We're bidding for a framework tender from a group of regional grid operators. Their line crews fly small quadcopters with an action camera underneath, and the footage is too shaky to read insulators. They want a two-axis stabilised camera mount, a gimbal, that keeps the picture level in roll and pitch. Call it 3,000 a year. The tender scores field repair, so crews should be able to swap broken parts with cross-head screwdrivers.

The camera is 59 wide, 41 high and 21 mm deep, weighs 80 g and has a 22 mm lens barrel. The aircraft has three M3 bosses in a fore-and-aft line, 19.5 mm apart and 3 mm proud of the belly. With the camera level, everything must fit in the 100 mm between belly and ground. Without the camera I want 220 g at most. It should correct 45 degrees of roll each way, tilt from straight down to 45 up on the pilot's command, follow at 200 degrees a second and hold the horizon within half a degree in hover. Power comes from the aircraft's three-cell pack, 12 V nominal, through a two-pole JST RCY plug; steady draw no more than 8 W. Rotor buzz mustn't reach the picture. They fly in dry weather, -10 to 40 °C. People will shove the camera in with a thumb, so allow 20 N on whatever it sits on.

I'd like a build cost under 70 euros. We're a small machining and assembly shop: three-axis mills and lathes, and tooling money for one small mould, no more. Boards we buy in.

**Design reasoning**

## What the brief loads

In flight the loads are small: an 80 g camera weighs 0.8 N. The thumb sizes the structure, with 20 N at the middle of the camera. The camera's size sets the swing, and the 100 mm under the belly limits how far it can hang.

## Choices that set the layout

| Question | Chosen | Alternative, and why it loses |
|---|---|---|
| Drive | Direct-drive brushless motor on each axis | Geared servos: gear play comes straight off the half-degree allowance |
| Camera support | Tray held at one end | A fork with a far bearing: another arm and two bores to align. The cost aim decides, since one motor's bearings carry the load |
| Motor position | Sunk through the arm in a cup | Bolted to the arm's face: the next link must reach 37.5 mm from the axis instead of 19 |
| Roll axis below lower plate | 44 mm | 54 mm gives 45° both ways, but the height becomes 103.6 mm |
| Structure | Routed aluminium plate and turned cups | Moulded plastic: a tool for each shape, against a budget of one |

The chain is top plate, dampers, lower plate, hanger, roll motor, roll arm, pitch motor, tray. The roll motor sits behind the camera and the pitch motor on its left. A strap through the tray holds the camera, with a retainer whose 23 mm hole takes the lens barrel.

## Balance before torque

The camera's centre lies 21 mm right of the roll axis. Alone it would ask 0.08 × 9.81 × 0.021 = 0.016 N·m, over half the motor's working torque. The pitch motor, cup and arm, about 65 g centred 27 mm to the left, nearly balance the camera and tray. The tray face is 19 mm under the pitch axis, so the camera's middle is 1.5 mm above it, with the tray's weight pulling the other way. I estimate 0.002 N·m left over.

Each motor is a 2208 outrunner with 12 slots and 14 poles, wound with 95 turns of 0.17 mm wire on each tooth, to 14.4 Ω.

| Each axis | Value |
|---|---|
| Working torque | 0.075 N·m/A × 0.4 A = 0.03 N·m |
| Peak at 11.1 V | 11.1 / 14.4 × 0.075 = 0.0578 N·m, rated 0.057 |
| Roll, to 200°/s in 0.05 s | 1.5 × 10⁻⁴ kg·m² (estimate) × 3.5 / 0.05 = 0.011 N·m |

There is no reducer. A gyroscope and accelerometer under the tray measure the camera's own attitude, so the joints need no encoders.

## Following the thumb through the joints

- **Tray root:** 20 × 33.5 = 670 N·mm tips it on its edge, 2 mm from the screws. Each M2 takes 168 N, or 81 MPa.
- **Pitch rotor plate:** the slotted section is 11.8 × 2 mm. 20 × 34.5 / 7.87 gives 88 MPa, against about 240 MPa yield for 6061-T6.
- **Shaft, 3 mm:** 20 × 45.5 = 910 N·mm at the upper bearing gives 345 MPa. Soft steel could bend, so the shaft is hardened.
- **Bearings, 3 × 8 × 4, centres 11 mm apart:** the upper one takes 20 × 56.5 / 11 = 103 N, against a static rating of about 180 N. The roll motor sees nearly the same.
- **Hanger foot:** 20 × 43.5 / 2 gives 435 N on two screws. With the thumb mid-camera this is the largest joint load, so they are M2.5.
- **Worst place, the tray's end:** 63.5 mm from the root, 20 N puts 153 MPa in each M2 (class 4.6 yields at 240), 164 in the rotor plate, 573 in the shaft (over 1,000 when hardened) and 20 × 86.5 / 11 = 157 N on the upper bearing.

Arms and tray are 4 mm thick, which leaves 1 mm of metal each side of an M2 thread in the edge.

## Room to swing

The pitch cup's far edge sweeps a radius of about 43.5 mm round the roll axis. The 44 mm hanger lets it pass the lower plate with 0.5 mm to spare, even when the gimbal falls limp. The sensor lead round the cup reaches about 46 mm and would rub there, so the roll joint needs a stop, not in the model yet.

The camera's upper right corner is 50.5 mm out and 22 mm up, a radius of 55.1 mm. It comes within 1 mm of the plate's level at asin(43/55.1) − atan(22/50.5) = 27.8°. The controller limits that side to 27°; the other side keeps 45°.

Tilted about 25°, the camera's top edge stands √(22² + 10.5²) = 24.4 mm above the axis. At 27° of roll its corner still passes outside the plate's hollow edge, but 45° takes a hanger of (50.5 + 24.4) × sin 45° + 1 = 54 mm.

## Keeping out the buzz

Four hollow silicone dampers on a 62 mm square button into both plates. The plates stand 13.5 mm apart with the controller between them. Its tallest header ends 2.3 mm under the top plate. Silicone stays soft in the cold, and the damper is the one piece that takes the mould money.

Two safety cords join the plates near opposite corners, because otherwise only the dampers' grip would hold the gimbal up. Each runs through a 3.2 mm hole in both plates and round their edge, and closes with a snap. They hang 4 mm slack: the dampers give 2 to 3 mm, and a taut cord would carry the buzz past them.

## Making 3,000 a year

| Pieces | Material | Process and what it asks |
|---|---|---|
| Top and lower plates | 6061-T6 | Laser-cut; the lower one then milled and countersunk |
| Hanger, roll arm, tray, rotor plates | 6061-T6 | Routed from 4 mm plate; flat outlines; edge threads, where there are any, tapped in a jig |
| Motor cups, bases, rotor caps | 6061-T6 | Turned, then milled; critical bores in one chucking |
| Flux rings | 11SMnPb30 | Turned, nickel plated |
| Shafts | Stainless 420 | Turned, hardened, ground |
| Dampers | Silicone | Compression moulded round a core |
| Controller, sensor board, lens retainer | FR4 | Board shop |

Both axes share one motor, one cup and one rotor plate. Bearings, stators, wire, magnets, screws, plugs, ties, safety cords and strap are bought.

## Wires across two joints

Neither joint turns continuously, so the leads cross in free loops and there are no slip rings. The pitch motor and sensor leads are tied at the roll arm and again at the hanger, with the roll loop between. The ties are plastic-coated wire, twisted by hand: cable ties would take a cutter and new ties at each motor change. A clip under the head of the tray's front screw holds the sensor lead. A sleeve bonded into each motor base keeps any pull off the coils.

## Building and repairing it

Motors are built first and screwed into their cups. The roll arm and tray each get a rotor plate, and the arm its pitch motor. Then come lower plate, hanger, roll motor, roll arm and tray, followed by controller, plugs, dampers and top plate. Safety cords, ties and strap go on last.

To change the pitch motor, undo three rotor screws and three ring screws, unplug it and untwist the ties. It comes away in its cup, because the plug is too wide for the cup's lead opening. For the roll motor, take the tray off first. The controller hides the top plate's three screws, so a crew unclips the safety cords and draws them out of the lower plate, unbuttons the top plate, screws it to the aircraft, buttons the dampers back in and clips the cords up again.

## Check against the brief

| Target | Verdict |
|---|---|
| 80 g camera, 20 N thumb | Metal parts and bearings met by calculation, the bearings at 157 of about 180 N; the dampers' grip is to be tested |
| 100 mm height | Met: 93.6 mm from belly to sensor socket, 96.6 mm when the dampers give 3 mm |
| M3 bosses, JST RCY plug | Met: three 3.2 mm holes 19.5 mm apart; two-pole plug on the power lead |
| 220 g | To be weighed; the pieces add up to 205 g, and with an estimated 7 g of leads and controller chips it comes to 212 g |
| Roll 45° each way | **Missed on one side:** 45° left side up, 27° right side up. The hanger must grow to at least 54 mm, and a single-row receiver header must replace the three-row one, so that the plates can close up by the 3.6 mm this overruns and the 2 to 3 mm that the dampers give. That can leave only 6.9 mm between them, while the sensor socket stands 2 + 1.6 + 3.4 = 7 mm above the lower plate, and a knock that closes the plates by 3 mm more leaves 0.3 mm over the bare board, so socket, headers and board screws have to leave the board's top and new lead runs be worked out too; the shorter dampers may let more buzz through, and the room between the aircraft's screw heads and the motor plugs must be checked |
| Pitch 90° down, 45° up | Met; with the lens straight down, the sensor socket clears the roll rotor's screw heads by 3.8 mm, and the pilot's command enters at the receiver header |
| 200°/s | Torque suffices; to be tested |
| Half a degree, rotor buzz | To be tested |
| 8 W steady | Met: 2 × 0.4² × 14.4 + 0.7 = 5.3 W; short bursts can reach 23 W on a full pack |
| -10 to 40 °C | To be tested |
| Screwdriver repair | Met for structure, motors and controller: the ties open by hand, and because the power lead is soldered, the controller is stocked with its lead on, as one spare held by four cross-head screws; the sensor board is glued to the tray, so both are swapped together by the tray's two screws |
| 3,000 a year | One mould, three-axis milling and turning; laser cutting, moulding, hardening, grinding, plating and anodising go to suppliers; cycle times to be tested |
| 70 euros | Not costed: parts and shop time must be priced before release; served by shared pieces, flat plate and no encoders |

Trade-offs, not all settled:
- The joints go limp without power and have no stops. The thumb's 20 N × 21 mm = 420 N·mm turns the roll joint unless a hand steadies it. Still open: the stop must be drawn, and the buyer asked whether crews may steady the tray.
- The motors are open to dust and water.
- The arm rings have only 0.75 mm of metal inside the screw holes.
- The dampers give 2 to 3 mm, so a hard upward knock could close the 2.3 mm over the header; a lower one must be drawn before release.
- The dampers' grip in the plates under a 20 N pull needs a test. If they let go over people's heads, only the safety cords hold the gimbal up. Each is rated 100 N, and gimbal and camera weigh (0.212 + 0.08) × 9.81 = 2.9 N, but the jerk after the 4 mm drop needs a test with one cord alone before release.
- The safety cords can chafe on the plates, so crews look them over at each mounting, and the holes' edges have yet to be rounded in the model.

Open point, not yet in the model that follows:
- Longer hanger, lower header and sensor socket, shorter dampers: they hold up the release, as the roll target depends on them.

design.py (build123d, millimetres) builds the pieces and their assembly, and ends with product, the parts list, where each made piece names the folder of its shop programs. Its other words: bodies: what moves as one, the first standing still; joins: how the copies of a body hold; joints: a tree, each at 0 in the pose drawn; cables: drawn only; order: each copy with the way it comes from, and how far; show: about six seconds of the product at work; stands: false if it is held, hung or bolted down; mounted: what a wall, door or bench holds; along: threaded on before the wire is fixed; part_of: the larger machine; in_place: wound, tied or threaded where it sits; yearly: how many are made in a year; spec: the ratings, loads, sizes and flows of such a product; drives: what moves each axis; tools: tool points with their payload. Part 1 of 2:

FILE: design.py
import math

from build123d import *

# Pose and travel, in degrees from level
ROLL_POSE, PITCH_POSE = 72, 72
ROLL_TRAVEL, PITCH_DOWN = 45, 90

# Suspension
DAMPER_PITCH, PLATE_GAP = 62, 13.5
EYE_D, EYE_HOLE, BAY_R = 15, 9, 40
TOP_T, LOWER_T = 2, 2.5
REAR_EDGE, REAR_R, SEAT_D = 34.5, 2, 16
WINDOW_L, WINDOW_W, WINDOW_AT = 50, 15, 12
RIB_HOLE, RIB_PITCH = 3.2, 19.5  # M3 to the airframe
JOG, JOG_R = [(3.5, -9), (22, -7.5), (14, -1), (3.5, -1)], 1.5  # each window bites into the rib
FLANGE_T, DAMPER_BORE, WAIST_D, STEP_W, BELT_D, BELT_W, DAMPER_R = 2, 5.5, 13, 2, 17.5, 5.5, 0.5
DAMPER_WALL = 1.8
CORD_AT, CORD_TURN, CORD_HOLE, CORD_W, CORD_T, CORD_REACH, CORD_SLACK, CORD_CLIP = (20, 27.5), 27, 3.2, 2, 1, 6, 4, (5, 3, 12)  # more slack than the dampers' travel of 2 to 3

# Arms and tray
RING_D, RING_BORE, RING_PCD, ARM_T = 37, 29.5, 33.2, 4
RING_ANGLES = (60, 180, 300)
HANGER_L, ROLL_ARM_L = 44, 33  # axis to foot
NECK_W, NECK_R, FOOT_W, FOOT_L, FLARE_L, FLARE_R, SHOULDER_R = 19, 6, 24, 4.5, 5.5, 10, 4
SLOT_W, SLOT_PITCH, SLOT_FROM, SLOT_SHORT = 3.6, 7.6, 16.5, 5.5  # short: from the foot
FOOT_PITCH = 16
DISC_D, DISC_T, REACH = 26, 2, 19  # reach: axis to the near face of the next link
DISC_FLARE, DISC_SLOT, DISC_R = (12.5, 17.5), (6, 17), 3
TRAY_L, TRAY_R = 63.5, 4
TRAY_SLOT, TRAY_SLOT_W = (8, 58.5), 10.5
STRAP_SLOT, STRAP_SLOT_W, STRAP_SLOT_PITCH = (12, 38), 2.5, 18.5

# Motor cup
CUP_L, CUP_FLOOR, CUP_HOLE, EDGE = 16.5, 2, 9.5, 0.3
NOTCH_W, NOTCH_L, NOTCH_AT, NOTCH_R = 8, 7, 14.5, 2
REGISTER_PLAY, REGISTER_H = 0.1, 0.8  # centres the motor
RELIEF_WALL, RELIEF_W, RELIEF_ANGLES, RELIEF_SPAN = 1.5, 6, (120, 240), 86  # pockets between the rim screws

# 2208 motor, 12 slots and 14 poles; heights from the underside of its base
MOTOR_D, MOTOR_L = 27.5, 23
MOUNT_PAIRS = ((19, 45), (16, 135))  # 2208 base pattern: spacing and angle of each M3 pair
BASE_T, BASE_VENT_D, BASE_VENT_AT, LEAD_SLOT_W, LEAD_SLOT_AT = 3.5, 5.5, 9.8, 6, 8.9
TUBE_D, SHOULDER_D, TUBE_BORE, SEAT_PRESS = 10, 11.5, 7, 0.01  # seats N7
BEARING_D, BEARING_W, RACE_D, SHIELD_D, BALL_D = 8, 4, 4.4, 4.8, 1.6  # 693ZZ
SLOTS, STATOR_D, STACK_L, STACK_AT, YOKE_D = 12, 22, 8, 7, 12.4
TOOTH_W, TIP_T, TIP_SPAN, GLUE = 1.6, 0.7, 23, 0.02
COIL_R, COIL_W, COIL_END = (6.5, 10), (3.1, 4.7), 1.5  # 95 turns of 0.17 wire
POLES, MAGNET_T, MAGNET_SPAN = 14, 1.6, 18
FLUX_BORE, FLUX_L, SPIGOT_L, PRESS = 25.9, 12, 2, 0.07
CAP_BORE, CAP_WEB, HUB_D = 23.5, 3.5, 6.5
CAP_CHAMFER, BOSS_PLAY, ROTOR_PCD = 1, 0.1, 12
BOSS_D, BOSS_L, BOSS_LEAD = 8, 2.3, 0.7  # the pilot stays inside the screw heads, and its lead-in begins under the face of the rotor plate
LOBES, VENT_R, VENT_AT, VENT_DEPTH, SLIT_W, SLIT_AT = 6, 4.4, 13.2, 4, 2, 11
SHAFT_D, SHAFT_PRESS, SHAFT_PLAY, SHAFT_END, SHAFT_CHAMFER = 3, 0.02, 0.005, 2, 0.2  # the journal is g6: the inner rings slide to their preload
COLLAR_D, COLLAR_L = 4.2, 1  # stops the cap on one side and the upper inner ring on the other
SHIM_D, SHIM_T = 6, 0.3
SPRING_BORE, SPRING_T, SPRING_FREE, SPRING_FITTED = 3.2, 0.15, 0.45, 0.25  # curved washer of 35 N/mm: 7 N on the bearings
CLIP_D, CLIP_T, CLIP_GROOVE, CLIP_PLAY = 6, 0.6, 2.3, 0.05  # DIN 6799
STACK_TOP = STACK_AT + STACK_L
CAP_L = MOTOR_L - STACK_TOP
SHIM_Z = -SPRING_FITTED - SHIM_T
CLIP_Z = SHIM_Z - CLIP_T
BASE_Z = CUP_FLOOR - CUP_L - ARM_T  # from the face of the arm's ring
PROUD = BASE_Z + MOTOR_L

# Screws: thread, pitch, clearance hole, countersink (ISO 15065)
M2, M2_5, M3 = (2, 0.4, 2.2, 0), (2.5, 0.45, 2.7, 5.5), (3, 0.5, 3.4, 6.3)
FRAME_SCREW_L, ROTOR_SCREW_L, HANGER_SCREW_L, BASE_SCREW_L, BOARD_SCREW_L = 8, 5, 8, 6, 8
EDGE_TAP, EDGE_DRILL, FOOT_TAP, FOOT_DRILL = 4.8, 6, 6.4, 7.6  # depths

# Strap and lens retainer; paths are across the tray and above it
STRAP_W, STRAP_AT, STRAP_SKEW, LOOP_T, HOOK_T = 20, 17, 2.8, 1, 0.8
TAB_L, TAB_R, TAB_LIFT = 11, 13, 135
RETAINER_L, RETAINER_W, RETAINER_T, RETAINER_EAR, LENS_D = 34, 31, 1.2, (26, 26), 23
RETAINER_SLOT, RETAINER_SLOT_AT, RETAINER_R = (22, 2), 14, 1
RETAINER_FOOT, RETAINER_LEAN = (10.3, 3), 56
LOOP_PATH = [(-19, 12, 11), (-13, 28, 17), (9, 33.4, 45), (37, 26.3, 1.1), (37.6, 28.6, 1.1)]  # corner and its radius
LOOP_SAG, LAP_END, CREST_R = 8, (32.5, 31), 25
WELD_DOT, WELD_DEPTH, WELD_PITCH, WELD_COUNT, WELD_AT = 0.8, 0.3, (2, 1.4), (9, 3), 2.2  # the dimples of the seam, from the end of the lap

# Boards and plugs; places are forward and to the left of the board's middle
BOARD_W, BOARD_T, BOARD_PITCH, BOARD_HOLE, SPACER_D, SPACER_L = 50, 1.6, 45, 3.2, 5.5, 2
PIN_PITCH, PIN_W, PIN_HOLE, PIN_L, PIN_TAIL, PIN_SETBACK = 2.54, 0.64, 1, 6, 2.6, 1.5  # 0.1 inch headers
MOTOR_HEADERS, RECEIVER_AT = [(-14, -4.5), (-14, 4.5)], (14, -21)
PLUG_L, PLUG_GRIP, SOCKET_AT = 14, 0.04, (21.9, -12)
POWER_PADS, POWER_HOLE = [(1.6, 8.3), (5.8, 8.3)], 0.85
THREAD_HOLE, THREAD_REACH = 2.2, 10.2  # the power lead is threaded through the board ahead of its joints
SOCKET, SOCKET_PLUG, SOCKET_PITCH, SOCKET_DEPTH = (4.2, 7, 3.4), (4.2, 5.8, 2.4), 1.25, 3  # Molex PicoBlade, four ways
SENSOR_L, SENSOR_W, SENSOR_T, SENSOR_HOLE, SENSOR_HOLES = 16, 20, 1.2, 2.5, (-5.5, 15.4)
SENSOR_AT = 9.5  # far enough along the tray for its lead to turn before the roll arm
SENSOR_SOCKET_AT, PAD_L, PAD_W, PAD_T = -4.9, 13, 19, 1
POWER_PLUG, POWER_PITCH, POWER_PLUG_AT = (19, 7, 4), 2.5, (1, -74)  # JST RCY
TIE_W, TIE_T, TIE_AT, TIE_LOOP, TIE_HEAD = 2.5, 0.8, 30, (8, 5.6), (4, 4, 3)
SLEEVE_AT, SLEEVE_L, SLEEVE_H, SLEEVE_R, SLEEVE_GLUE = 10, 4, 2.4, 0.5, 0.05  # bonded on the motor leads and into the base
MOTOR_WIRE, SENSOR_WIRE, POWER_WIRE = 1.1, 0.9, 1.6
LEAD_Z = REGISTER_H + 0.1 + SLEEVE_H / 2
ARM_TIE_AT, ARM_TIE_LOOP, TIE_SEAT_W, TIE_SEAT_T = 25, (4.8, 2.5), 3, 1  # the roll arm's tie is sunk, clear of the tray's screws
LEAD_CLIP_D, LEAD_CLIP_W, LEAD_CLIP_T, LEAD_CLIP_EYE = 4.2, 3, 0.3, 2.2
LEAD_CLIP_AT = (ARM_T / 2 + LEAD_CLIP_T + LEAD_CLIP_EYE / 2 + 0.1, LEAD_CLIP_EYE / 2)

UP = (Align.CENTER, Align.CENTER, Align.MIN)
DOWN = (Align.CENTER, Align.CENTER, Align.MAX)
AHEAD = (Align.MIN, Align.CENTER)


def polar(r, angle):
    return r * math.cos(math.radians(angle)), r * math.sin(math.radians(angle))


def square(pitch):
    return [(x * pitch / 2, y * pitch / 2) for x, y in ((1, 1), (-1, 1), (-1, -1), (1, -1))]


RING_HOLES = [polar(RING_PCD / 2, a) for a in RING_ANGLES]
ROTOR_HOLES = [polar(ROTOR_PCD / 2, a) for a in (0, 120, 240)]
MOUNT_HOLES = [polar(span / 2, a + half) for span, a in MOUNT_PAIRS for half in (0, 180)]
BASE_VENTS = [polar(BASE_VENT_AT, a) for a in (90, 180, 270)]
FOOT_HOLES = (-FOOT_PITCH / 2, FOOT_PITCH / 2)
HANGER_HOLES = [(-DAMPER_PITCH / 2, y) for y in FOOT_HOLES]
CORD_HOLES = [(side * CORD_AT[0], side * CORD_AT[1]) for side in (1, -1)]
MOTOR_PINS = [[(x, y + k * PIN_PITCH) for k in (-1, 0, 1)] for x, y in MOTOR_HEADERS]
RECEIVER_PINS = [(RECEIVER_AT[0] + side * PIN_PITCH / 2, RECEIVER_AT[1] + row * PIN_PITCH) for row in range(3) for side in (-1, 1)]


def corners(sketch, x, within=0.01):
    return [v for v in sketch.vertices() if abs(v.X - x) < within]


def tapped_hole(screw, tap, drill):
    """The room of a blind tapped hole that runs down from z = 0."""
    core = screw[0] - screw[1]
    with BuildPart() as hole:
        with BuildSketch(Plane.XZ):
            Polygon((0, 0), (0, -drill - 0.3 * core), (core / 2, -drill), (core / 2, -tap), (screw[0] / 2, -tap), (screw[0] / 2, 0), align=None)
        revolve(axis=Axis.Z)
    return hole.part


def star_outline():
    """Four eyes, with a hollow arc from each to the next."""
    half, r = DAMPER_PITCH / 2, EYE_D / 2
    rise = math.sqrt((BAY_R + r) ** 2 - half ** 2)
    dx, dy = polar(r, math.degrees(math.atan2(rise, half)))
    tip = half + r / math.sqrt(2)
    bay, eye = [(dx - half, half + dy), (0, half + rise - BAY_R), (half - dx, half + dy)], [(half - dx, half + dy), (tip, tip), (half + dy, half - dx)]
    with BuildSketch() as star:
        with BuildLine():
            for angle in range(0, 360, 90):
                for arc in (bay, eye):
                    ThreePointArc(*[Vector(p).rotate(Axis.Z, angle) for p in arc])
        make_face()
    return star.sketch


def windows():
    with BuildSketch() as pair:
        with GridLocations(0, 2 * WINDOW_AT, 1, 2):
            SlotOverall(WINDOW_L, WINDOW_W)
    return pair.sketch


def make_top_plate():
    star, pair = star_outline(), windows()
    with BuildPart() as plate:
        with BuildSketch() as plan:
            add(star)
            add(pair, mode=Mode.SUBTRACT)
            with PolarLocations(0, 2):
                Polygon(*JOG, align=None, mode=Mode.SUBTRACT)
            fillet([v for v in plan.vertices() if v.X * v.Y < 0 and abs(v.Y) < WINDOW_AT / 2], JOG_R)
        extrude(amount=TOP_T)
        with Locations(*square(DAMPER_PITCH)):
            Hole(EYE_HOLE / 2)
        with GridLocations(RIB_PITCH, 0, 3, 1):
            Hole(RIB_HOLE / 2)
        with Locations(*CORD_HOLES):
            Hole(CORD_HOLE / 2)
    return plate.part


def make_lower_plate():
    star, pair = star_outline(), windows()
    with BuildPart() as plate:
        with BuildSketch() as plan:
            add(star)
            Rectangle(REAR_EDGE, DAMPER_PITCH - EYE_HOLE, align=(Align.MAX, Align.CENTER))
            fillet(corners(plan, -REAR_EDGE), REAR_R)
            add(pair, mode=Mode.SUBTRACT)
        extrude(amount=LOWER_T)
        with Locations(*square(DAMPER_PITCH)):
            Hole(EYE_HOLE / 2)
            Cylinder(SEAT_D / 2, LOWER_T - TOP_T, align=UP, mode=Mode.SUBTRACT)
        with Locations(*square(BOARD_PITCH)):
            Hole(M3[0] / 2)
        with Locations(*CORD_HOLES):
            Hole(CORD_HOLE / 2)
        with Locations(*[(x, y, LOWER_T) for x, y in HANGER_HOLES]):
            CounterSinkHole(M2_5[2] / 2, M2_5[3] / 2, counter_sink_angle=90)
    return plate.part


def make_damper():
    """A hollow barrel with a belt; the groove at each end buttons into an eye."""
    belt, step, gap = BELT_W / 2, BELT_W / 2 + STEP_W, PLATE_GAP / 2
    groove, end = gap + TOP_T, gap + TOP_T + FLANGE_T
    with BuildPart() as damper:
        with BuildSketch(Plane.XZ) as section:
            with BuildLine():
                half = Polyline((BELT_D / 2, 0), (BELT_D / 2, belt), (EYE_D / 2, belt), (EYE_D / 2, step), (WAIST_D / 2, step), (WAIST_D / 2, gap),
                                (EYE_HOLE / 2, gap), (EYE_HOLE / 2, groove), (EYE_D / 2, groove), (EYE_D / 2, end), (DAMPER_BORE / 2, end), (DAMPER_BORE / 2, gap - DAMPER_WALL / 2))
                mirror(half, Plane.XZ)
                ThreePointArc(half @ 1, (BELT_D / 2 - DAMPER_WALL, 0), (DAMPER_BORE / 2, DAMPER_WALL / 2 - gap))
            make_face()
            fillet([v for v in section.vertices() if (round(2 * v.X, 2), round(abs(v.Y), 2)) in ((BELT_D, belt), (EYE_D, step), (EYE_D, end))], DAMPER_R)
        revolve(axis=Axis.Z)
    return damper.part


def ring_arm(length, screw, tap, drill):
    """Motor ring, slotted neck and foot; the ring's face toward the rotor is z = 0."""
    flare, shoulder = length - FOOT_L - FLARE_L, length - FOOT_L
    side = [(0, NECK_W / 2), (flare, NECK_W / 2), (shoulder, FOOT_W / 2), (length, FOOT_W / 2)]
    hole = tapped_hole(screw, tap, drill)
    with BuildPart() as arm:
        with BuildSketch() as plan:
            Polygon(*[(x, -y) for x, y in side], *side[::-1], align=None)
            Circle(RING_D / 2)
            fillet(corners(plan, math.sqrt(RING_D ** 2 - NECK_W ** 2) / 2), NECK_R)
            fillet(corners(plan, flare), FLARE_R)
            fillet(corners(plan, shoulder), SHOULDER_R)
            with Locations(*[((SLOT_FROM + length - SLOT_SHORT) / 2, y) for y in (-SLOT_PITCH / 2, SLOT_PITCH / 2)]):
                SlotOverall(length - SLOT_SHORT - SLOT_FROM, SLOT_W, mode=Mode.SUBTRACT)
        extrude(amount=-ARM_T)
        Hole(RING_BORE / 2)
        with Locations(*RING_HOLES):
            Hole(M2[2] / 2)
        with Locations(*[Plane((length, y, -ARM_T / 2), z_dir=(1, 0, 0)) for y in FOOT_HOLES]):
            add(hole, mode=Mode.SUBTRACT)
    return arm.part


def make_hanger():
    return ring_arm(HANGER_L, M2_5, FOOT_TAP, FOOT_DRILL)


def make_roll_arm():
    blank = ring_arm(ROLL_ARM_L, M2, EDGE_TAP, EDGE_DRILL)
    with BuildPart() as arm:
        add(blank)
        with Locations((ARM_TIE_AT, 0)):
            Box(TIE_SEAT_W, SLOT_PITCH, TIE_SEAT_T, align=DOWN, mode=Mode.SUBTRACT)
    return arm.part


def make_rotor_plate():
    """A disc on the rotor's face at z = 0, with a thick foot that carries the next link."""
    side = [(0, NECK_W / 2), (DISC_FLARE[0], NECK_W / 2), (DISC_FLARE[1], FOOT_W / 2), (REACH + ARM_T, FOOT_W / 2)]
    with BuildPart() as plate:
        with BuildSketch(Plane.XY.offset(DISC_T)) as plan:
            Polygon(*[(x, -y) for x, y in side], *side[::-1], align=None)
            Circle(DISC_D / 2)
            fillet(corners(plan, math.sqrt(DISC_D ** 2 - NECK_W ** 2) / 2) + corners(plan, DISC_FLARE[0]) + corners(plan, DISC_FLARE[1]), DISC_R)
            with Locations(*[(sum(DISC_SLOT) / 2, y) for y in (-SLOT_PITCH / 2, SLOT_PITCH / 2)]):
                SlotOverall(DISC_SLOT[1] - DISC_SLOT[0], SLOT_W, mode=Mode.SUBTRACT)
        extrude(amount=-ARM_T)
        Cylinder(RING_BORE / 2, ARM_T, align=DOWN, mode=Mode.SUBTRACT)
        Hole(BOSS_D / 2)
        with Locations(*ROTOR_HOLES, *[(REACH + ARM_T / 2, y) for y in FOOT_HOLES]):
            Hole(M2[2] / 2)
    return plate.part


def make_tray():
    """The camera stands on z = 0; the root is x = 0."""
    hole = tapped_hole(M2, EDGE_TAP, EDGE_DRILL)
    with BuildPart() as tray:
        with BuildSketch() as plan:
            Rectangle(TRAY_L, FOOT_W, align=AHEAD)
            fillet(corners(plan, TRAY_L), TRAY_R)
            with Locations((sum(TRAY_SLOT) / 2, 0)):
                SlotOverall(TRAY_SLOT[1] - TRAY_SLOT[0], TRAY_SLOT_W, mode=Mode.SUBTRACT)
            with Locations(*[(sum(STRAP_SLOT) / 2, y) for y in (-STRAP_SLOT_PITCH / 2, STRAP_SLOT_PITCH / 2)]):
                SlotOverall(STRAP_SLOT[1] - STRAP_SLOT[0], STRAP_SLOT_W, mode=Mode.SUBTRACT)
        extrude(amount=-ARM_T)
        with Locations(*[Plane((0, y, -ARM_T / 2), z_dir=(-1, 0, 0)) for y in FOOT_HOLES]):
            add(hole, mode=Mode.SUBTRACT)
    return tray.part


def make_motor_cup():
    """The outside of the floor is z = 0; the lead notch looks along +x."""
    hole = tapped_hole(M2, EDGE_TAP, EDGE_DRILL)
    ledge = CUP_FLOOR + REGISTER_H
    with BuildPart() as cup:
        Cylinder(RING_D / 2, CUP_L, align=UP)
        with Locations((0, 0, ledge)):
            Cylinder(RING_BORE / 2, CUP_L, align=UP, mode=Mode.SUBTRACT)
        with Locations((0, 0, CUP_FLOOR)):
            Cylinder((MOTOR_D + REGISTER_PLAY) / 2, CUP_L, align=UP, mode=Mode.SUBTRACT)
        rims = cup.edges().filter_by(GeomType.CIRCLE).group_by(Axis.Z)
        chamfer(rims[0] + rims[-1] + rims[2].sort_by(SortBy.RADIUS)[:1], EDGE)
        Hole(CUP_HOLE / 2)
        with BuildSketch(Plane.XY.offset(ledge)):
            for angle in RELIEF_ANGLES:
                SlotArc(Edge.make_circle(RING_D / 2 - RELIEF_WALL - RELIEF_W / 2, start_angle=angle - RELIEF_SPAN / 2, end_angle=angle + RELIEF_SPAN / 2), RELIEF_W)
        extrude(amount=CUP_L, mode=Mode.SUBTRACT)
        with BuildSketch():
            with Locations((NOTCH_AT, 0)):
                RectangleRounded(2 * NOTCH_W, NOTCH_W, NOTCH_R, align=AHEAD)
        extrude(amount=NOTCH_L, mode=Mode.SUBTRACT)
        with Locations(*[Plane((x, y, 0), z_dir=(0, 0, -1)) for x, y in MOUNT_HOLES]):
            CounterSinkHole(M3[2] / 2, M3[3] / 2, depth=ledge, counter_sink_angle=90)
        with Locations(*[(x, y, CUP_L) for x, y in RING_HOLES]):
            add(hole, mode=Mode.SUBTRACT)
    return cup.part


def make_motor_base():
    """Flange and bearing tube; the leads leave along +x."""
    seat, bore = (BEARING_D - SEAT_PRESS) / 2, TUBE_BORE / 2
    with BuildPart() as base:
        with BuildSketch(Plane.XZ) as section:
            Polygon((seat, 0), (MOTOR_D / 2, 0), (MOTOR_D / 2, BASE_T), (SHOULDER_D / 2, BASE_T), (SHOULDER_D / 2, STACK_AT), (TUBE_D / 2, STACK_AT), (TUBE_D / 2, STACK_TOP),
                    (seat, STACK_TOP), (seat, STACK_TOP - BEARING_W), (bore, STACK_TOP - BEARING_W), (bore, BEARING_W), (seat, BEARING_W), align=None)
            ends = section.vertices().group_by(Axis.Y)
            chamfer(ends[0] + ends[-1], EDGE)
        revolve(axis=Axis.Z)
        with Locations(*MOUNT_HOLES):
            Hole(M3[0] / 2)
        with Locations(*BASE_VENTS):
            Hole(BASE_VENT_D / 2)
        with BuildSketch():
            with Locations((LEAD_SLOT_AT + LEAD_SLOT_W / 2, 0)):
                SlotCenterToCenter(LEAD_SLOT_W, LEAD_SLOT_W)
        extrude(amount=BASE_T, mode=Mode.SUBTRACT)
    return base.part


def make_rotor_cap():
    """The gold end bell; the end of its spigot is z = 0."""
    bore, spigot, boss, roof = SHAFT_D / 2, (FLUX_BORE + PRESS) / 2, (BOSS_D - BOSS_PLAY) / 2, CAP_L - CAP_WEB
    with BuildPart() as cap:
        with BuildSketch(Plane.XZ) as section:
            Polygon((bore, COLLAR_L), (HUB_D / 2, COLLAR_L), (HUB_D / 2, roof), (CAP_BORE / 2, roof), (CAP_BORE / 2, 0),
                    (spigot, 0), (spigot, SPIGOT_L), (MOTOR_D / 2, SPIGOT_L), (MOTOR_D / 2, CAP_L), (boss, CAP_L), (boss, CAP_L + BOSS_L), (bore, CAP_L + BOSS_L), align=None)
            chamfer(max(corners(section, MOTOR_D / 2), key=lambda v: v.Y), CAP_CHAMFER)
            chamfer(min(corners(section, spigot), key=lambda v: v.Y), EDGE)
            chamfer(max(corners(section, boss), key=lambda v: v.Y), BOSS_LEAD)
            chamfer(min(corners(section, bore), key=lambda v: v.Y), SHAFT_CHAMFER)
        revolve(axis=Axis.Z)
        with BuildSketch(Plane.XY.offset(CAP_L - VENT_DEPTH)):
            with PolarLocations(VENT_AT, LOBES, 180 / LOBES):
                Circle(VENT_R)
            with PolarLocations(SLIT_AT + SLIT_W, LOBES):
                SlotCenterToCenter(2 * SLIT_W, SLIT_W)
        extrude(amount=VENT_DEPTH, mode=Mode.SUBTRACT)
        with Locations(*ROTOR_HOLES):
            Hole(M2[0] / 2)
    return cap.part


def make_flux_ring():
    with BuildPart() as ring:
        Cylinder(MOTOR_D / 2, FLUX_L, align=UP)
        Hole(FLUX_BORE / 2)
        chamfer(ring.edges().filter_by(GeomType.CIRCLE).group_by(SortBy.RADIUS)[0].sort_by(Axis.Z)[-1], EDGE)
    return ring.part


def make_shaft():
    """z = 0 is the underside of the motor base. The short end is pressed into the cap up to the collar."""
    with BuildPart() as shaft:
        with Locations((0, 0, -SHAFT_END)):
            Cylinder((SHAFT_D - SHAFT_PLAY) / 2, SHAFT_END + STACK_TOP, align=UP)
        with Locations((0, 0, STACK_TOP)):
            Cylinder(COLLAR_D / 2, COLLAR_L, align=UP)
            Cylinder((SHAFT_D + SHAFT_PRESS) / 2, CAP_L + BOSS_L, align=UP)
        ends = shaft.edges().filter_by(GeomType.CIRCLE).group_by(Axis.Z)
        chamfer(ends[0] + ends[-1], SHAFT_CHAMFER)
        with BuildSketch(Plane.XY.offset(CLIP_Z)):
            Circle(SHAFT_D)
            Circle(CLIP_GROOVE / 2, mode=Mode.SUBTRACT)
        extrude(amount=CLIP_T + CLIP_PLAY, mode=Mode.SUBTRACT)
    return shaft.part


def make_lens_retainer():
    """Takes the camera's lens; the strap is welded round one end bar and drawn through the other slot."""
    with BuildPart() as retainer:
        with BuildSketch() as plan:
            Rectangle(RETAINER_W, RETAINER_EAR[1])
            Rectangle(RETAINER_EAR[0], RETAINER_L)
            fillet(plan.vertices(), RETAINER_R)
            with GridLocations(0, 2 * RETAINER_SLOT_AT, 1, 2):
                SlotOverall(*RETAINER_SLOT, mode=Mode.SUBTRACT)
        extrude(amount=RETAINER_T)
        Hole(LENS_D / 2)
    return retainer.part


def make_controller():
    """The bare board: +x forward, +y to the left."""
    with BuildPart() as board:
        with BuildSketch():
            RectangleRounded(BOARD_W, BOARD_W, (BOARD_W - BOARD_PITCH) / 2)
        extrude(amount=BOARD_T)
        for d, places in ((BOARD_HOLE, square(BOARD_PITCH)), (PIN_HOLE, MOTOR_PINS[0] + MOTOR_PINS[1] + RECEIVER_PINS), (POWER_HOLE, POWER_PADS),
                          (THREAD_HOLE, [(x, y + THREAD_REACH) for x, y in POWER_PADS])):
            with Locations(*places):
                Hole(d / 2)
    return board.part


def make_sensor_board():
    with BuildPart() as board:
        Box(SENSOR_L, SENSOR_W, SENSOR_T, align=UP)
        with Locations(*[(SENSOR_HOLES[0], side * SENSOR_HOLES[1] / 2) for side in (-1, 1)]):
            Hole(SENSOR_HOLE / 2)
    return board.part


def make_sensor_pad():
    with BuildPart() as pad:
        with BuildSketch():
            RectangleRounded(PAD_L, PAD_W, PAD_T)
        extrude(amount=PAD_T)
    return pad.part


# Bought parts

def sleeve(outside, inside, length):
    with BuildPart() as part:
        Cylinder(outside / 2, length, align=UP)
        Hole(inside / 2)
    return part.part


def make_bearing_outer():
    """With its balls and shields, which lie back from the faces."""
    with BuildPart() as ring:
        Cylinder(BEARING_D / 2, BEARING_W, align=UP)
        Hole(SHIELD_D / 2)
        with Locations((0, 0, 0), (0, 0, BEARING_W)):
            Cylinder(TUBE_BORE / 2 - EDGE, 2 * EDGE, mode=Mode.SUBTRACT)
        with Locations((0, 0, BEARING_W / 2)):
            Torus((BEARING_D + SHAFT_D) / 4, BALL_D / 2)
    return ring.part


def make_bearing_inner():
    with BuildPart() as ring:
        Cylinder(RACE_D / 2, BEARING_W, align=UP)
        Hole(SHAFT_D / 2)
        with Locations((0, 0, BEARING_W / 2)):
            Torus((BEARING_D + SHAFT_D) / 4, BALL_D / 2 + 0.01, mode=Mode.SUBTRACT)
    return ring.part


def make_stator():
    tip = STATOR_D / 2 - TIP_T
    with BuildPart() as stator:
        with BuildSketch():
            Circle(STATOR_D / 2)
            Circle(tip, mode=Mode.SUBTRACT)
            with PolarLocations(tip, SLOTS, 180 / SLOTS):
                Rectangle(3 * TIP_T, tip * math.radians(360 / SLOTS - TIP_SPAN), mode=Mode.SUBTRACT)
            with PolarLocations(0, SLOTS):
                Rectangle(tip + TIP_T / 2, TOOTH_W, align=AHEAD)
            Circle(YOKE_D / 2)
        extrude(amount=STACK_L)
        Hole(TUBE_D / 2 + GLUE)
    return stator.part


def make_coil():
    """On the tooth along +x."""
    with BuildPart() as coil:
        for r, width in zip(COIL_R, COIL_W):
            with BuildSketch(Plane((r, 0, STACK_L / 2), (0, 1, 0), (1, 0, 0))):
                RectangleRounded(width, STACK_L + 2 * COIL_END, TOOTH_W / 2)
        loft()
        Box(STATOR_D, TOOTH_W, STACK_L, align=UP, mode=Mode.SUBTRACT)
    return coil.part


def make_magnet():
    with BuildPart() as magnet:
        with BuildSketch(Plane.XZ):
            with Locations((FLUX_BORE / 2 - GLUE, 0)):
                Rectangle(MAGNET_T, STACK_L, align=(Align.MAX, Align.MIN))
        revolve(axis=Axis.Z, revolution_arc=MAGNET_SPAN)
    return magnet.part


def make_clip():
    with BuildPart() as clip:
        Cylinder(CLIP_D / 2, CLIP_T, align=UP)
        Hole(CLIP_GROOVE / 2)
        Box(CLIP_D, 0.85 * CLIP_GROOVE, 2 * CLIP_T, align=(Align.MIN, Align.CENTER, Align.CENTER), mode=Mode.SUBTRACT)
    return clip.part


def make_preload_washer():
    """At its free height: its ends stand on z = 0, and its crown presses on the inner ring."""
    with BuildPart() as washer:
        with BuildSketch(Plane.XZ):
            with BuildLine():
                under = SagittaArc((-SHIM_D / 2, 0), (SHIM_D / 2, 0), SPRING_FREE - SPRING_T)
                over = SagittaArc((-SHIM_D / 2, SPRING_T), (SHIM_D / 2, SPRING_T), SPRING_FREE - SPRING_T)
                for end in (0, 1):
                    Line(under @ end, over @ end)
            make_face()
        extrude(amount=SHIM_D, both=True)
        Cylinder(SHIM_D / 2 - 0.01, 4 * SPRING_FREE, mode=Mode.INTERSECT)
        Hole(SPRING_BORE / 2)
    return washer.part


def cross_screw(screw, length, head_d, top=0):
    """A pan head stands on z = 0; one without a height above it is countersunk."""
    d = screw[0]
    with BuildPart() as part:
        Cylinder(d / 2, length, align=DOWN)
        if not top:
            land = (screw[3] - head_d) / 2
            Cylinder(head_d / 2, land, align=DOWN)
            with Locations((0, 0, -land)):
                Cone(d / 2, head_d / 2, (head_d - d) / 2, align=DOWN)
        else:
            Cylinder(head_d / 2, top, align=UP)
            fillet(part.edges().group_by(Axis.Z)[-1], 0.6 * top)
        for wing in (Plane.XZ, Plane.YZ):
            with BuildSketch(wing):
                Polygon((-0.5 * d, top), (-0.15 * d, top - 0.55 * d), (0.15 * d, top - 0.55 * d), (0.5 * d, top), align=None)
            extrude(amount=0.11 * d, both=True, mode=Mode.SUBTRACT)
    return part.part


def make_header_pin(row):
    """A right-angle pin that points along +x; z = 0 is the top of the board, x = 0 the hole of the lowest row."""
    x, z = -row * PIN_PITCH, (row + 0.5) * PIN_PITCH
    with BuildPart() as pin:
        with BuildSketch(Plane.XZ):
            with BuildLine():
                FilletPolyline((x, -PIN_TAIL), (x, z), (PIN_SETBACK + PIN_PITCH + PIN_L, z), radius=PIN_W)
            trace(line_width=PIN_W)
        extrude(amount=PIN_W / 2, both=True)
    return pin.part


def pin_block(start, length, ways, rows, depth, grip=0):
    """A block of header cells along +x, with a square way for each pin."""
    with BuildPart() as block:
        with BuildSketch(Plane((start, 0, rows * PIN_PITCH / 2), (0, 1, 0), (1, 0, 0))) as front:
            RectangleRounded(ways * PIN_PITCH, rows * PIN_PITCH, EDGE)
        extrude(amount=length)
        with BuildSketch(front.workplanes[0]):
            with GridLocations(PIN_PITCH, PIN_PITCH, ways, rows):
                Rectangle(PIN_W - grip, PIN_W)
        extrude(amount=depth, mode=Mode.SUBTRACT)
    return block.part


def make_motor_header():
    pin, block = make_header_pin(0), pin_block(PIN_SETBACK, PIN_PITCH, 3, 1, PIN_PITCH)
    with BuildPart() as header:
        add(block)
        with GridLocations(0, PIN_PITCH, 1, 3):
            add(pin)
    return header.part


def make_motor_plug():
    return pin_block(PIN_SETBACK + PIN_PITCH, PLUG_L, 3, 1, PIN_L + 1, PLUG_GRIP)


def make_sensor_socket():
    """Its mouth looks along +x; z = 0 is the top of the board."""
    with BuildPart() as socket:
        Box(*SOCKET, align=UP)
        with GridLocations(0, SOCKET[1] + 1.6, 1, 2):
            Box(2.8, 1.6, 2, align=UP)  # solder nails
        with Locations(*[(-SOCKET[0] / 2, (k - 1.5) * SOCKET_PITCH) for k in range(4)]):
            Box(2.4, 0.4, 0.4, align=UP)  # leads
        with Locations((SOCKET[0] / 2, 0, SOCKET[2] / 2)):
            Box(2 * SOCKET_DEPTH, SOCKET_PLUG[1] - PLUG_GRIP, SOCKET_PLUG[2], mode=Mode.SUBTRACT)
    return socket.part


def make_sensor_plug():
    with BuildPart() as plug:
        with Locations((SOCKET[0] / 2 - SOCKET_DEPTH, 0, SOCKET[2] / 2)):
            Box(*SOCKET_PLUG, align=(Align.MIN, Align.CENTER, Align.CENTER))
    return plug.part


def make_power_plug():
    """The wires enter at x = 0."""
    length, width, height = POWER_PLUG
    with BuildPart() as plug:
        Box(length / 2, width - 1, height - 0.8, align=(Align.MIN, Align.CENTER, Align.CENTER))
        with Locations((length * 3 / 4, 0)):
            Box(length / 2, width, height)
        with Locations((length, 0)):
            Box(length * 0.8, width - 1.4, height - 1.2, mode=Mode.SUBTRACT)
    return plug.part


def make_lead_sleeve():
    """In the motor base's frame. It grips the three leads and fills the base's slot, so that no pull reaches the coils."""
    with BuildPart() as bush:
        with BuildSketch(Plane((SLEEVE_AT, 0, LEAD_Z), (0, 1, 0), (1, 0, 0))):
            RectangleRounded(LEAD_SLOT_W - 2 * SLEEVE_GLUE, SLEEVE_H, SLEEVE_R)
            SlotCenterToCenter(2 * MOTOR_WIRE, MOTOR_WIRE, mode=Mode.SUBTRACT)
        extrude(amount=SLEEVE_L)
    return bush.part


def tie(inside, head_at):
    """A wire tie drawn tight round an outline of (y, z), with its twisted ends on the far side of the leads."""
    with BuildPart() as part:
        with BuildSketch(Plane.YZ):
            loop = Polygon(*inside, align=None)
            offset(amount=TIE_T)
            add(loop, mode=Mode.SUBTRACT)
        extrude(amount=TIE_W / 2, both=True)
        with Locations((0, head_at, min(z for _, z in inside))):
            Box(*TIE_HEAD, align=DOWN)
        fillet(part.edges().group_by(Axis.Z)[0], TIE_T)
    return part.part


def make_cable_tie():
    """Round the hanger's left bar and the leads behind it, in the hanger's frame."""
    edge, slot, (width, depth) = -NECK_W / 2, -(SLOT_PITCH + SLOT_W) / 2, TIE_LOOP
    back, top, bevel = -ARM_T - EDGE, -ARM_T - depth, 1.3
    return tie([(slot, 0), (edge, 0), (edge, top + bevel), (edge + bevel, top), (edge + width - bevel, top), (edge + width, top + bevel), (edge + width, back - bevel), (slot, back)],
               edge + width - TIE_HEAD[1] / 2)


def make_arm_tie():
    """Round the roll arm's middle rib and the pitch and sensor leads behind it, in the arm's frame."""
    rib, half, top, bevel = (SLOT_PITCH - SLOT_W) / 2 + 0.1, ARM_TIE_LOOP[0] / 2, -ARM_T - ARM_TIE_LOOP[1], 0.7
    side = [(rib, -TIE_SEAT_T), (rib, -ARM_T), (half, -ARM_T - bevel), (half, top + bevel), (half - bevel, top)]
    return tie([*side[::-1], *[(-y, z) for y, z in side]], 0)


def make_lead_clip():
    """Under the tray's front screw, in the pitch rotor's frame from the screw's seat; its eye holds the sensor lead across the end of the foot."""
    eye, (reach, rise) = LEAD_CLIP_EYE / 2, LEAD_CLIP_AT
    with BuildPart() as clip:
        with BuildSketch():
            Circle(LEAD_CLIP_D / 2)
            Rectangle(reach, LEAD_CLIP_W, align=AHEAD)
        extrude(amount=-LEAD_CLIP_T)
        with BuildSketch(Plane.XZ):
            with Locations((reach, rise)):
                Circle(eye + LEAD_CLIP_T)
                Circle(eye, mode=Mode.SUBTRACT)
                Rectangle(LEAD_CLIP_EYE, eye, align=(Align.MAX, Align.MAX), mode=Mode.SUBTRACT)
        extrude(amount=LEAD_CLIP_W / 2, both=True)
        Hole(M2[2] / 2)
    return clip.part


def make_safety_cord():
    """In the deck's frame from its hole: through both plates and round their edge. It hangs on the top plate, and its snap closes the outer side."""
    top = LOWER_T + PLATE_GAP + TOP_T
    height = top + CORD_SLACK
    width, thick, length = CORD_CLIP
    with BuildPart() as cord:
        with BuildSketch(Plane.YZ):
            with Locations(((CORD_T + CORD_REACH) / 2, top - height / 2)):
                RectangleRounded(CORD_REACH + 2 * CORD_T, height + 2 * CORD_T, CORD_T)
                Rectangle(CORD_REACH, height, mode=Mode.SUBTRACT)
        extrude(amount=CORD_W / 2, both=True)
        with BuildSketch(Plane((0, CORD_T + CORD_REACH, LOWER_T + PLATE_GAP / 2), (1, 0, 0), (0, 1, 0))):
            RectangleRounded(width, length, CORD_T)
        extrude(amount=thick / 2, both=True)
    return cord.part


def on_retainer(along, out):
    """A point of the strap's path, from the retainer's lower end."""
    return Vector(RETAINER_FOOT) + Vector(along, -out).rotate(Axis.Z, RETAINER_LEAN)


def tape(path, thickness, skew=0):
    """A length of tape through corners (y, z, radius), in the tray's frame; it runs askew from its fold."""
    with BuildPart() as part:
        with BuildSketch(Plane.YZ):
            with BuildLine():
                FilletPolyline(*[p[:2] for p in path], radius=[p[2] for p in path[1:-1]])
            trace(line_width=thickness)
        extrude(amount=TRAY_L)
        with BuildSketch():
            with Locations((STRAP_AT, LOOP_PATH[-1][0])):
                Rectangle(STRAP_W, 2 * TRAY_L, -skew, align=AHEAD)
        extrude(amount=TRAY_L, both=True, mode=Mode.INTERSECT)
    return part.part


def make_loop_tape():
    slot, half = STRAP_SLOT_PITCH / 2, LOOP_T / 2 + 0.03
    out, eye = (RETAINER_T + LOOP_T) / 2 + 0.1, RETAINER_L / 2 - RETAINER_SLOT_AT + 0.2
    inner, outer = on_retainer(eye, -out), on_retainer(eye, out)
    below = lambda p, y: (y, p.Y - (p.X - y) * math.tan(math.radians(RETAINER_LEAN)), 2)
    loop = tape([(slot - half, 1 - ARM_T), below(inner, slot - half), (inner.X, inner.Y, 1.1), (outer.X, outer.Y, 1.1), below(outer, slot + half),
                 (slot + half, -LOOP_SAG, 4), (-slot, -LOOP_SAG, 4), (-slot, 1.5, 2), *LOOP_PATH, LAP_END], LOOP_T, STRAP_SKEW)
    along = (Vector(LOOP_PATH[-1][:2]) - Vector(LAP_END)).normalized()
    under = along.rotate(Axis.Z, -90)
    seam = Vector(LAP_END) + along * WELD_AT + under * LOOP_T / 2
    with BuildPart() as part:
        add(loop)
        with BuildSketch(Plane((STRAP_AT + STRAP_W / 2, seam.X, seam.Y), (1, 0, 0), (0, under.X, under.Y))):
            with GridLocations(*WELD_PITCH, *WELD_COUNT):
                Rectangle(WELD_DOT, WELD_DOT)
        extrude(amount=-WELD_DEPTH, mode=Mode.SUBTRACT)
    return part.part


def make_hook_tape():
    """Welded to the end of the loop tape, and laid back on it."""
    first, bend, _, _, fold = [Vector(p[:2]) for p in LOOP_PATH]
    gap, end = (LOOP_T + HOOK_T) / 2, Vector(LAP_END)
    left = lambda a, b: (b - a).normalized().rotate(Axis.Z, 90)
    rising, crossing, falling = left(first, bend), left(bend, Vector(LOOP_PATH[2][:2])), left(end, fold)
    radius, lift = LOOP_PATH[1][2], Vector(polar(1, TAB_LIFT))
    centre = bend - (rising + crossing) * (radius / (1 + rising.dot(crossing)))
    knee = centre + (lift + crossing) * ((radius + gap) / (1 + lift.dot(crossing)))
    tip = centre + lift * (radius + gap) + Vector(polar(TAB_L, TAB_LIFT + 90))
    lap = fold + (end - fold).normalized() * 1.2 + falling * gap
    crest = Axis(knee, crossing.rotate(Axis.Z, -90)).intersect(Axis(lap, end - fold))
    hook = tape([(tip.X, tip.Y), (knee.X, knee.Y, radius + gap), (crest.X, crest.Y, CREST_R), (lap.X, lap.Y)], HOOK_T)
    with BuildPart() as part:
        add(hook)
        with BuildSketch(Plane((STRAP_AT + STRAP_W / 2, tip.X, tip.Y), (1, 0, 0), (0, lift.X, lift.Y))):
            Rectangle(STRAP_W + 2, TAB_R)
            with Locations((0, TAB_R)):
                Circle(TAB_R, mode=Mode.SUBTRACT)
        extrude(amount=3, both=True, mode=Mode.SUBTRACT)
    return part.part

# Frames. A motor's frame lies on its ring's face, +z toward the rotor and +x toward the arm's foot.
AXIS_Z = (DAMPER_PITCH + BELT_D) / 2
DECK = Location(Plane((-HANGER_L, 0, AXIS_Z), (0, 1, 0), (-1, 0, 0)))  # under the lower plate: +x forward, +y left, +z up
BOARD = DECK * Pos(0, 0, LOWER_T + SPACER_L)
BOARD_TOP = BOARD * Pos(0, 0, BOARD_T)
ROLL_MOTOR = Location(Plane((0, (ARM_T - DAMPER_PITCH) / 2, AXIS_Z), (-1, 0, 0), (0, 1, 0)))
ROLL_ROTOR = ROLL_MOTOR * Rot(0, 0, ROLL_POSE - 90)
PITCH_MOTOR = ROLL_ROTOR * Location(Plane((REACH, 0, PROUD + DISC_T + ROLL_ARM_L), (0, 0, -1), (-1, 0, 0)))
PITCH_ROTOR = PITCH_MOTOR * Rot(0, 0, PITCH_POSE + 90)
TRAY = PITCH_ROTOR * Location(Plane((REACH, 0, PROUD + DISC_T), (0, 0, 1), (-1, 0, 0)))
SENSOR = TRAY * Pos(SENSOR_AT, 0, -ARM_T - PAD_T) * Rot(180, 0, 0)
RETAINER = TRAY * Location(Plane((STRAP_AT + STRAP_W / 2 - 1, *tuple(on_retainer(RETAINER_L / 2, RETAINER_T / 2))[:2]), (1, 0, 0), (0, *polar(1, RETAINER_LEAN + 90))))
MOTORS, ROTORS = (ROLL_MOTOR, PITCH_MOTOR), (ROLL_ROTOR, PITCH_ROTOR)
STATORS, BELLS = [m * Pos(0, 0, BASE_Z) for m in MOTORS], [r * Pos(0, 0, BASE_Z) for r in ROTORS]
HEADERS = [BOARD_TOP * Pos(*at) * Rot(0, 0, 180) for at in MOTOR_HEADERS]
RECEIVER = BOARD_TOP * Pos(*RECEIVER_AT) * Rot(0, 0, -90)
SOCKETS = [BOARD_TOP * Pos(*SOCKET_AT), SENSOR * Pos(SENSOR_SOCKET_AT, 0, SENSOR_T) * Rot(0, 0, 180)]
POWER = DECK * Pos(POWER_PLUG_AT[0], AXIS_Z - POWER_PLUG[2] / 2, POWER_PLUG_AT[1]) * Location(Plane((0, 0, 0), (math.sin(math.radians(25)), 0, -math.cos(math.radians(25))), (0, -1, 0)))
FOOT_SEATS = [r * Pos(REACH + ARM_T / 2, y, PROUD + DISC_T - ARM_T) for r in ROTORS for y in FOOT_HOLES]
LEAD_CLIP = FOOT_SEATS[-1]
FLIP = Rot(180, 0, 0)

if __name__ == "__main__":
    damper, cup, rotor_plate, base, cap, flux_ring, shaft = make_damper(), make_motor_cup(), make_rotor_plate(), make_motor_base(), make_rotor_cap(), make_flux_ring(), make_shaft()
    stator, coil, magnet, clip, shim = make_stator(), make_coil(), make_magnet(), make_clip(), sleeve(SHIM_D, SHAFT_D + 0.1, SHIM_T)
    outer_ring, inner_ring, spacer = make_bearing_outer(), make_bearing_inner(), sleeve(SPACER_D, BOARD_HOLE, SPACER_L)
    base_screw, hanger_screw = cross_screw(M3, BASE_SCREW_L, 5.5), cross_screw(M2_5, HANGER_SCREW_L, 4.7)
    frame_screw, rotor_screw, board_screw = cross_screw(M2, FRAME_SCREW_L, 3.5, 1.3), cross_screw(M2, ROTOR_SCREW_L, 4, 0.6), cross_screw(M3, BOARD_SCREW_L, 5.5, 2)
    lead_sleeve, preload_washer, safety_cord = make_lead_sleeve(), make_preload_washer(), make_safety_cord()
    header, motor_plug, socket, sensor_plug = make_motor_header(), make_motor_plug(), make_sensor_socket(), make_sensor_plug()
    low_pin, middle_pin, high_pin = (make_header_pin(row) for row in range(3))
    assembly = Compound(children=[
        DECK * make_lower_plate(),  # Lower plate-1
        DECK * Pos(0, 0, LOWER_T + PLATE_GAP) * make_top_plate(),  # Top plate-1
        *[DECK * Pos(*at, LOWER_T + PLATE_GAP / 2) * damper for at in square(DAMPER_PITCH)],  # Damper
        *[DECK * Rot(0, 0, turn) * Pos(*CORD_AT) * Rot(0, 0, CORD_TURN) * safety_cord for turn in (0, 180)],  # Safety cord
        ROLL_MOTOR * make_hanger(),  # Hanger-1
        *[DECK * Pos(*at, LOWER_T) * hanger_screw for at in HANGER_HOLES],  # Hanger screw
        PITCH_MOTOR * make_roll_arm(),  # Roll arm-1
        TRAY * make_tray(),  # Tray-1
        *[m * Pos(0, 0, -CUP_FLOOR) * cup for m in STATORS],  # Motor cup
        *[m * Pos(*at, -CUP_FLOOR) * FLIP * base_screw for m in STATORS for at in MOUNT_HOLES],  # Base screw
        *[m * Pos(*at) * frame_screw for m in MOTORS for at in RING_HOLES],  # Ring screw
        *[r * Pos(0, 0, PROUD) * rotor_plate for r in ROTORS],  # Rotor plate
        *[r * Pos(*at, PROUD + DISC_T) * rotor_screw for r in ROTORS for at in ROTOR_HOLES],  # Rotor screw
        *[seat * FLIP * frame_screw for seat in (*FOOT_SEATS[:-1], LEAD_CLIP * Pos(0, 0, -LEAD_CLIP_T))],  # Foot screw
        *[m * base for m in STATORS],  # Motor base
        *[m * Pos(0, 0, STACK_AT) * stator for m in STATORS],  # Stator
        *[m * Pos(0, 0, STACK_AT) * Rot(0, 0, k * 360 / SLOTS) * coil for m in STATORS for k in range(SLOTS)],  # Coil
        *[m * lead_sleeve for m in STATORS],  # Lead sleeve
        *[m * Pos(0, 0, z) * outer_ring for m in STATORS for z in (0, STACK_TOP - BEARING_W)],  # Bearing outer ring
        *[r * Pos(0, 0, z) * inner_ring for r in BELLS for z in (0, STACK_TOP - BEARING_W)],  # Bearing inner ring
        *[r * Pos(0, 0, STACK_TOP) * cap for r in BELLS],  # Rotor cap
        *[r * Pos(0, 0, STACK_TOP + SPIGOT_L - FLUX_L) * flux_ring for r in BELLS],  # Flux ring
        *[r * Pos(0, 0, STACK_AT) * Rot(0, 0, k * 360 / POLES) * magnet for r in BELLS for k in range(POLES)],  # Magnet
        *[r * shaft for r in BELLS],  # Shaft
        *[r * Pos(0, 0, -SPRING_FITTED) * preload_washer for r in BELLS],  # Preload washer
        *[r * Pos(0, 0, SHIM_Z) * shim for r in BELLS],  # Thrust washer
        *[r * Pos(0, 0, CLIP_Z) * clip for r in BELLS],  # Shaft clip
        BOARD * make_controller(),  # Controller-1
        *[DECK * Pos(*at, LOWER_T) * spacer for at in square(BOARD_PITCH)],  # Board spacer
        *[BOARD_TOP * Pos(*at) * board_screw for at in square(BOARD_PITCH)],  # Board screw
        *[place * header for place in HEADERS],  # Motor header
        *[place * motor_plug for place in HEADERS],  # Motor plug
        RECEIVER * pin_block(PIN_SETBACK, PIN_PITCH, 2, 3, PIN_PITCH, PLUG_GRIP),  # Receiver header-1
        *[RECEIVER * Pos(0, side * PIN_PITCH / 2) * low_pin for side in (-1, 1)],  # Ground pin
        *[RECEIVER * Pos(0, side * PIN_PITCH / 2) * middle_pin for side in (-1, 1)],  # Supply pin
        *[RECEIVER * Pos(0, side * PIN_PITCH / 2) * high_pin for side in (-1, 1)],  # Signal pin
        *[place * socket for place in SOCKETS],  # Sensor socket
        *[place * sensor_plug for place in SOCKETS],  # Sensor plug
        TRAY * Pos(SENSOR_AT, 0, -ARM_T - PAD_T) * make_sensor_pad(),  # Sensor pad-1
        SENSOR * make_sensor_board(),  # Sensor board-1
        POWER * make_power_plug(),  # Power plug-1
        ROLL_MOTOR * Pos(TIE_AT, 0, 0) * make_cable_tie(),  # Cable tie-1
        PITCH_MOTOR * Pos(ARM_TIE_AT, 0, 0) * make_arm_tie(),  # Arm tie-1
        LEAD_CLIP * make_lead_clip(),  # Lead clip-1
        RETAINER * make_lens_retainer(),  # Lens retainer-1
        TRAY * make_loop_tape(),  # Loop tape-1
        TRAY * make_hook_tape(),  # Hook tape-1
    ])


def point(frame, *xyz):
    return [round(v, 3) for v in (frame * Pos(*xyz)).position]


def way(frame, *xyz):
    return [round(v, 5) for v in ((frame * Pos(*xyz)).position - frame.position).normalized()]


def copies(name, count, group=0):
    return [f"{name}-{group * count + k + 1}" for k in range(count)]


def lead(d, finishes, start, route, end, twist):
    """Wires that are laid up together along a route of (body, frame, place, direction or None), turning by twist degrees a mm.
    start and end give wire k its own points, as (body, frame, place, direction)."""
    own = lambda points: [[body, point(frame, *at), way(frame, *to)] for body, frame, at, to in points]
    places = [Vector(own(start(1))[-1][1]), *[Vector(point(frame, *at)) for _, frame, at, _ in route], Vector(own(end(1))[0][1])]
    marks = [(body, b, Vector(way(frame, *to)) if to else ((b - a).normalized() + (c - b).normalized()).normalized())
             for (body, frame, _, to), a, b, c in zip(route, places, places[1:], places[2:])]
    core = [(*marks[0], 0)]
    for (body, a, leaving), mark in zip(marks, marks[1:]):
        span = Edge.make_spline([a, mark[1]], [leaving, mark[2]])
        steps, turn = (math.ceil(span.length * twist / 90), span.length * twist) if body == mark[0] else (1, 0)
        core += [(body, span @ (k / steps), span % (k / steps), turn / steps) for k in range(1, steps)] + [(*mark, turn / steps)]
    spread, cables = d / 2 / math.sin(math.pi / len(finishes)), []
    for k, finish in enumerate(finishes):
        through, side, angle = own(start(k)), Vector(way(start(k)[0][1], 0, 0, 1)), 360 * k / len(finishes)
        last = Vector(through[-1][2])
        for body, at, to, turn in core:
            side, angle, last = side - (to + last) * (side.dot(to) / (1 + to.dot(last))), angle + turn, to
            out = side.rotate(Axis((0, 0, 0), to), angle) * spread
            through.append([body, [round(v, 2) for v in at + out], [round(v, 3) for v in (to + to.cross(out) * math.radians(twist)).normalized()]])
        cables.append({"d": d, "finish": finish, "through": through + own(end(k))})
    return cables


def on(body, frame, *places):
    """Points of a route; one with six numbers has its direction as well."""
    return [(body, frame, at[:3], at[3:]) for at in places]


def through_arm_tie(side):
    return [(ARM_TIE_AT + end, side * ARM_TIE_LOOP[0] / 4, -ARM_T - ARM_TIE_LOOP[1] / 2, 1, 0, 0) for end in (-1, 1)]


def motor_lead(n, body, route):
    """From the coils, through the sleeve and out by the cup's notch, to the plug."""
    coil = lambda k: [(body, STATORS[n], (COIL_R[0], (1 - k) * 1.8, STACK_AT - COIL_END), (0, 0, -1)),
                      *[(body, STATORS[n], (x, (1 - k) * MOTOR_WIRE, LEAD_Z), (1, 0, 0)) for x in (SLEEVE_AT, SLEEVE_AT + SLEEVE_L)]]
    plug = lambda k: [("base", HEADERS[n], (PIN_SETBACK + PIN_PITCH + PLUG_L, (k - 1) * PIN_PITCH, PIN_PITCH / 2), (-1, 0, 0))]
    return lead(MOTOR_WIRE, ["black rubber"] * 3, coil, route, plug, 2)


def sensor_lead(route):
    """From the tray's plug through the clip, and at its far end under the controller and round to its socket."""
    mouth = lambda k: (SOCKET[0] / 2 - SOCKET_DEPTH + SOCKET_PLUG[0], (SENSOR_WAYS[k] - 1.5) * SOCKET_PITCH, SOCKET[2] / 2)
    flat = lambda k, x, y, z, to: ("base", DECK, (x, y + SENSOR_WAYS[k] - 1.5, z), to)
    low, turn, left = LOWER_T + 0.6, 31, SOCKET_AT[1]
    tray = lambda k: [("pitch", SOCKETS[1], mouth(k), (1, 0, 0))]
    clip = on("pitch", LEAD_CLIP, *[(LEAD_CLIP_AT[0], end * LEAD_CLIP_W / 2, LEAD_CLIP_AT[1], 0, 1, 0) for end in (-1, 1)])
    board = lambda k: [flat(k, -28, -3, low, (1, 0, 0)), flat(k, -12, left, low, (1, 0, 0)), flat(k, turn, left, low, (1, 0, 0)), flat(k, turn + 3.2, left, low + 3.2, (0, 0, 1)),
                       flat(k, turn, left, low + 6.4, (-1, 0, 0)), ("base", SOCKETS[0], mouth(k), (-1, 0, 0))]
    return lead(SENSOR_WIRE, [SENSOR_COLOURS[way] for way in SENSOR_WAYS], tray, clip + route, board, 18)


def power_wire(k, finish, sweep):
    """Soldered in from below; it loops through the lower plate's window and up through its relief hole."""
    x, y = POWER_PADS[k]
    floor, under, r = AXIS_Z - POWER_WIRE / 2, LOWER_T + SPACER_L, THREAD_REACH / 2
    deck = [((x, y, under), (0, 0, -1)), ((x, y + r, under - r), (0, 1, 0)), ((x, y + 2 * r, under), (0, 0, 1)), ((x, y + 3 * r + 1, under + r + 2), (0, 1, 0)),
            ((x - 2, floor, -1), (-0.3, 0, -1)), ((sweep, floor, -28), (0, 0, -1)), ((sweep + 2, floor, -62), (0.3, 0, -1))]
    return {"d": POWER_WIRE, "finish": finish, "through": [*[["base", point(DECK, *at), way(DECK, *to)] for at, to in deck],
                                                           ["base", point(POWER, 0, (k - 0.5) * POWER_PITCH, 0), way(POWER, 1, 0, 0)]]}


def put(names, frame, direction, travel):
    return {"put": [names] if isinstance(names, str) else names, "from": way(frame, *direction), "travel": travel}


def motor_steps(n):
    """One motor, built up in its cup."""
    m, r, one = MOTORS[n], ROTORS[n], lambda name: f"{name}-{n + 1}"
    bearing = lambda k: [f"Bearing outer ring-{2 * n + k}", f"Bearing inner ring-{2 * n + k}"]
    return [
        {"group": one("rotor"), "steps": [{"put": [one("Rotor cap")]}, put(one("Shaft"), m, (0, 0, -1), 14), put(one("Flux ring"), m, (0, 0, -1), 22), put(copies("Magnet", POLES, n), m, (0, 0, -1), 16)]},
        {"group": one("motor"), "steps": [
            {"put": [one("Motor base")]}, put(bearing(1), m, (0, 0, -1), 8), put(bearing(2), m, (0, 0, 1), 8),
            {"group": one("stator"), "steps": [{"put": [one("Stator")]}, {"put": copies("Coil", SLOTS, n), "in_place": "wound"}]},
            put("@" + one("stator"), m, (0, 0, 1), 14), put(one("Lead sleeve"), m, (0, 0, -1), 6), put("@" + one("rotor"), m, (0, 0, 1), 24),
            put(one("Preload washer"), m, (0, 0, -1), 5), put(one("Thrust washer"), m, (0, 0, -1), 5), put(one("Shaft clip"), r, (-1, 0, 0), 20)]},
        {"group": one("drive"), "steps": [{"put": [one("Motor cup")]}, put("@" + one("motor"), m, (0, 0, 1), 22), put(copies("Base screw", 4, n), m, (0, 0, -1), 10)]}]


def fixed_half(n):
    return [f"{name}-{n + 1}" for name in ("Motor cup", "Motor base", "Stator", "Lead sleeve")] + [c for name, count in (("Base screw", 4), ("Ring screw", 3), ("Coil", SLOTS), ("Bearing outer ring", 2)) for c in copies(name, count, n)]


def turning_half(n):
    return [f"{name}-{n + 1}" for name in ("Rotor plate", "Rotor cap", "Flux ring", "Shaft", "Preload washer", "Thrust washer", "Shaft clip")] + [
        c for name, count in (("Rotor screw", 3), ("Foot screw", 2), ("Magnet", POLES), ("Bearing inner ring", 2)) for c in copies(name, count, n)]


def motor_joins(n):
    one = lambda name: f"{name}-{n + 1}"
    return [[one("Stator"), one("Motor base"), "glue"], [one("Lead sleeve"), one("Motor base"), "glue"],
            [one("Shaft"), one("Rotor cap"), "press"], [one("Flux ring"), one("Rotor cap"), "press"], [one("Shaft clip"), one("Shaft"), "snap"],
            *[[c, one("Stator"), "tie"] for c in copies("Coil", SLOTS, n)], *[[c, one("Flux ring"), "glue"] for c in copies("Magnet", POLES, n)],
            *[[c, one("Motor base"), "press"] for c in copies("Bearing outer ring", 2, n)]]


def made(folder, finish="aluminium", material="aluminium 6061-T6", **more):
    return {"folder": folder, "material": material, "finish": finish, **more}


def bought(name, finish, material, grams, **more):
    return {"bought": name, "finish": finish, "material": material, "grams": grams, **more}


def thread(screw, male, start, end):
    return {"male": male, "d": screw[0], "pitch": screw[1], "from": list(start), "to": list(end)}


def bought_screw(name, screw, length, grams, head=0, finish="nickel", material="steel"):
    return bought(name, finish, material, grams, threads=[thread(screw, True, (0, 0, -head), (0, 0, -length))])


GOLD, HEADER = "#d9820f anodised aluminium", "right-angle pin header 3 x 2, 2.54 mm"
SENSOR_COLOURS, SENSOR_WAYS = ("#d8202c plastic", "white plastic", "#f08a96 plastic", "black plastic"), (1, 0, 2, 3)  # ways: the order of the wires round the lead
RECEIVER_COPIES = [c for name in ("Ground pin", "Supply pin", "Signal pin") for c in copies(name, 2)]
MOTOR_RATING = {"rated": 0.03, "peak": 0.057, "speed": 200, "brake": False}  # 0.075 N m/A at 0.4 A, and at 11.1 V on 14.4 ohms
CAMERA, CAMERA_AT = (59, 21, 41), 4  # GoPro Hero 3 class, 80 g; so far from the rotor plate it balances the pitch motor
CAMERA_CORNER = Vector(CAMERA_AT + CAMERA[0] + PROUD + DISC_T - REACH, CAMERA[2] - REACH)  # its upper outer edge, beside and above the roll axis
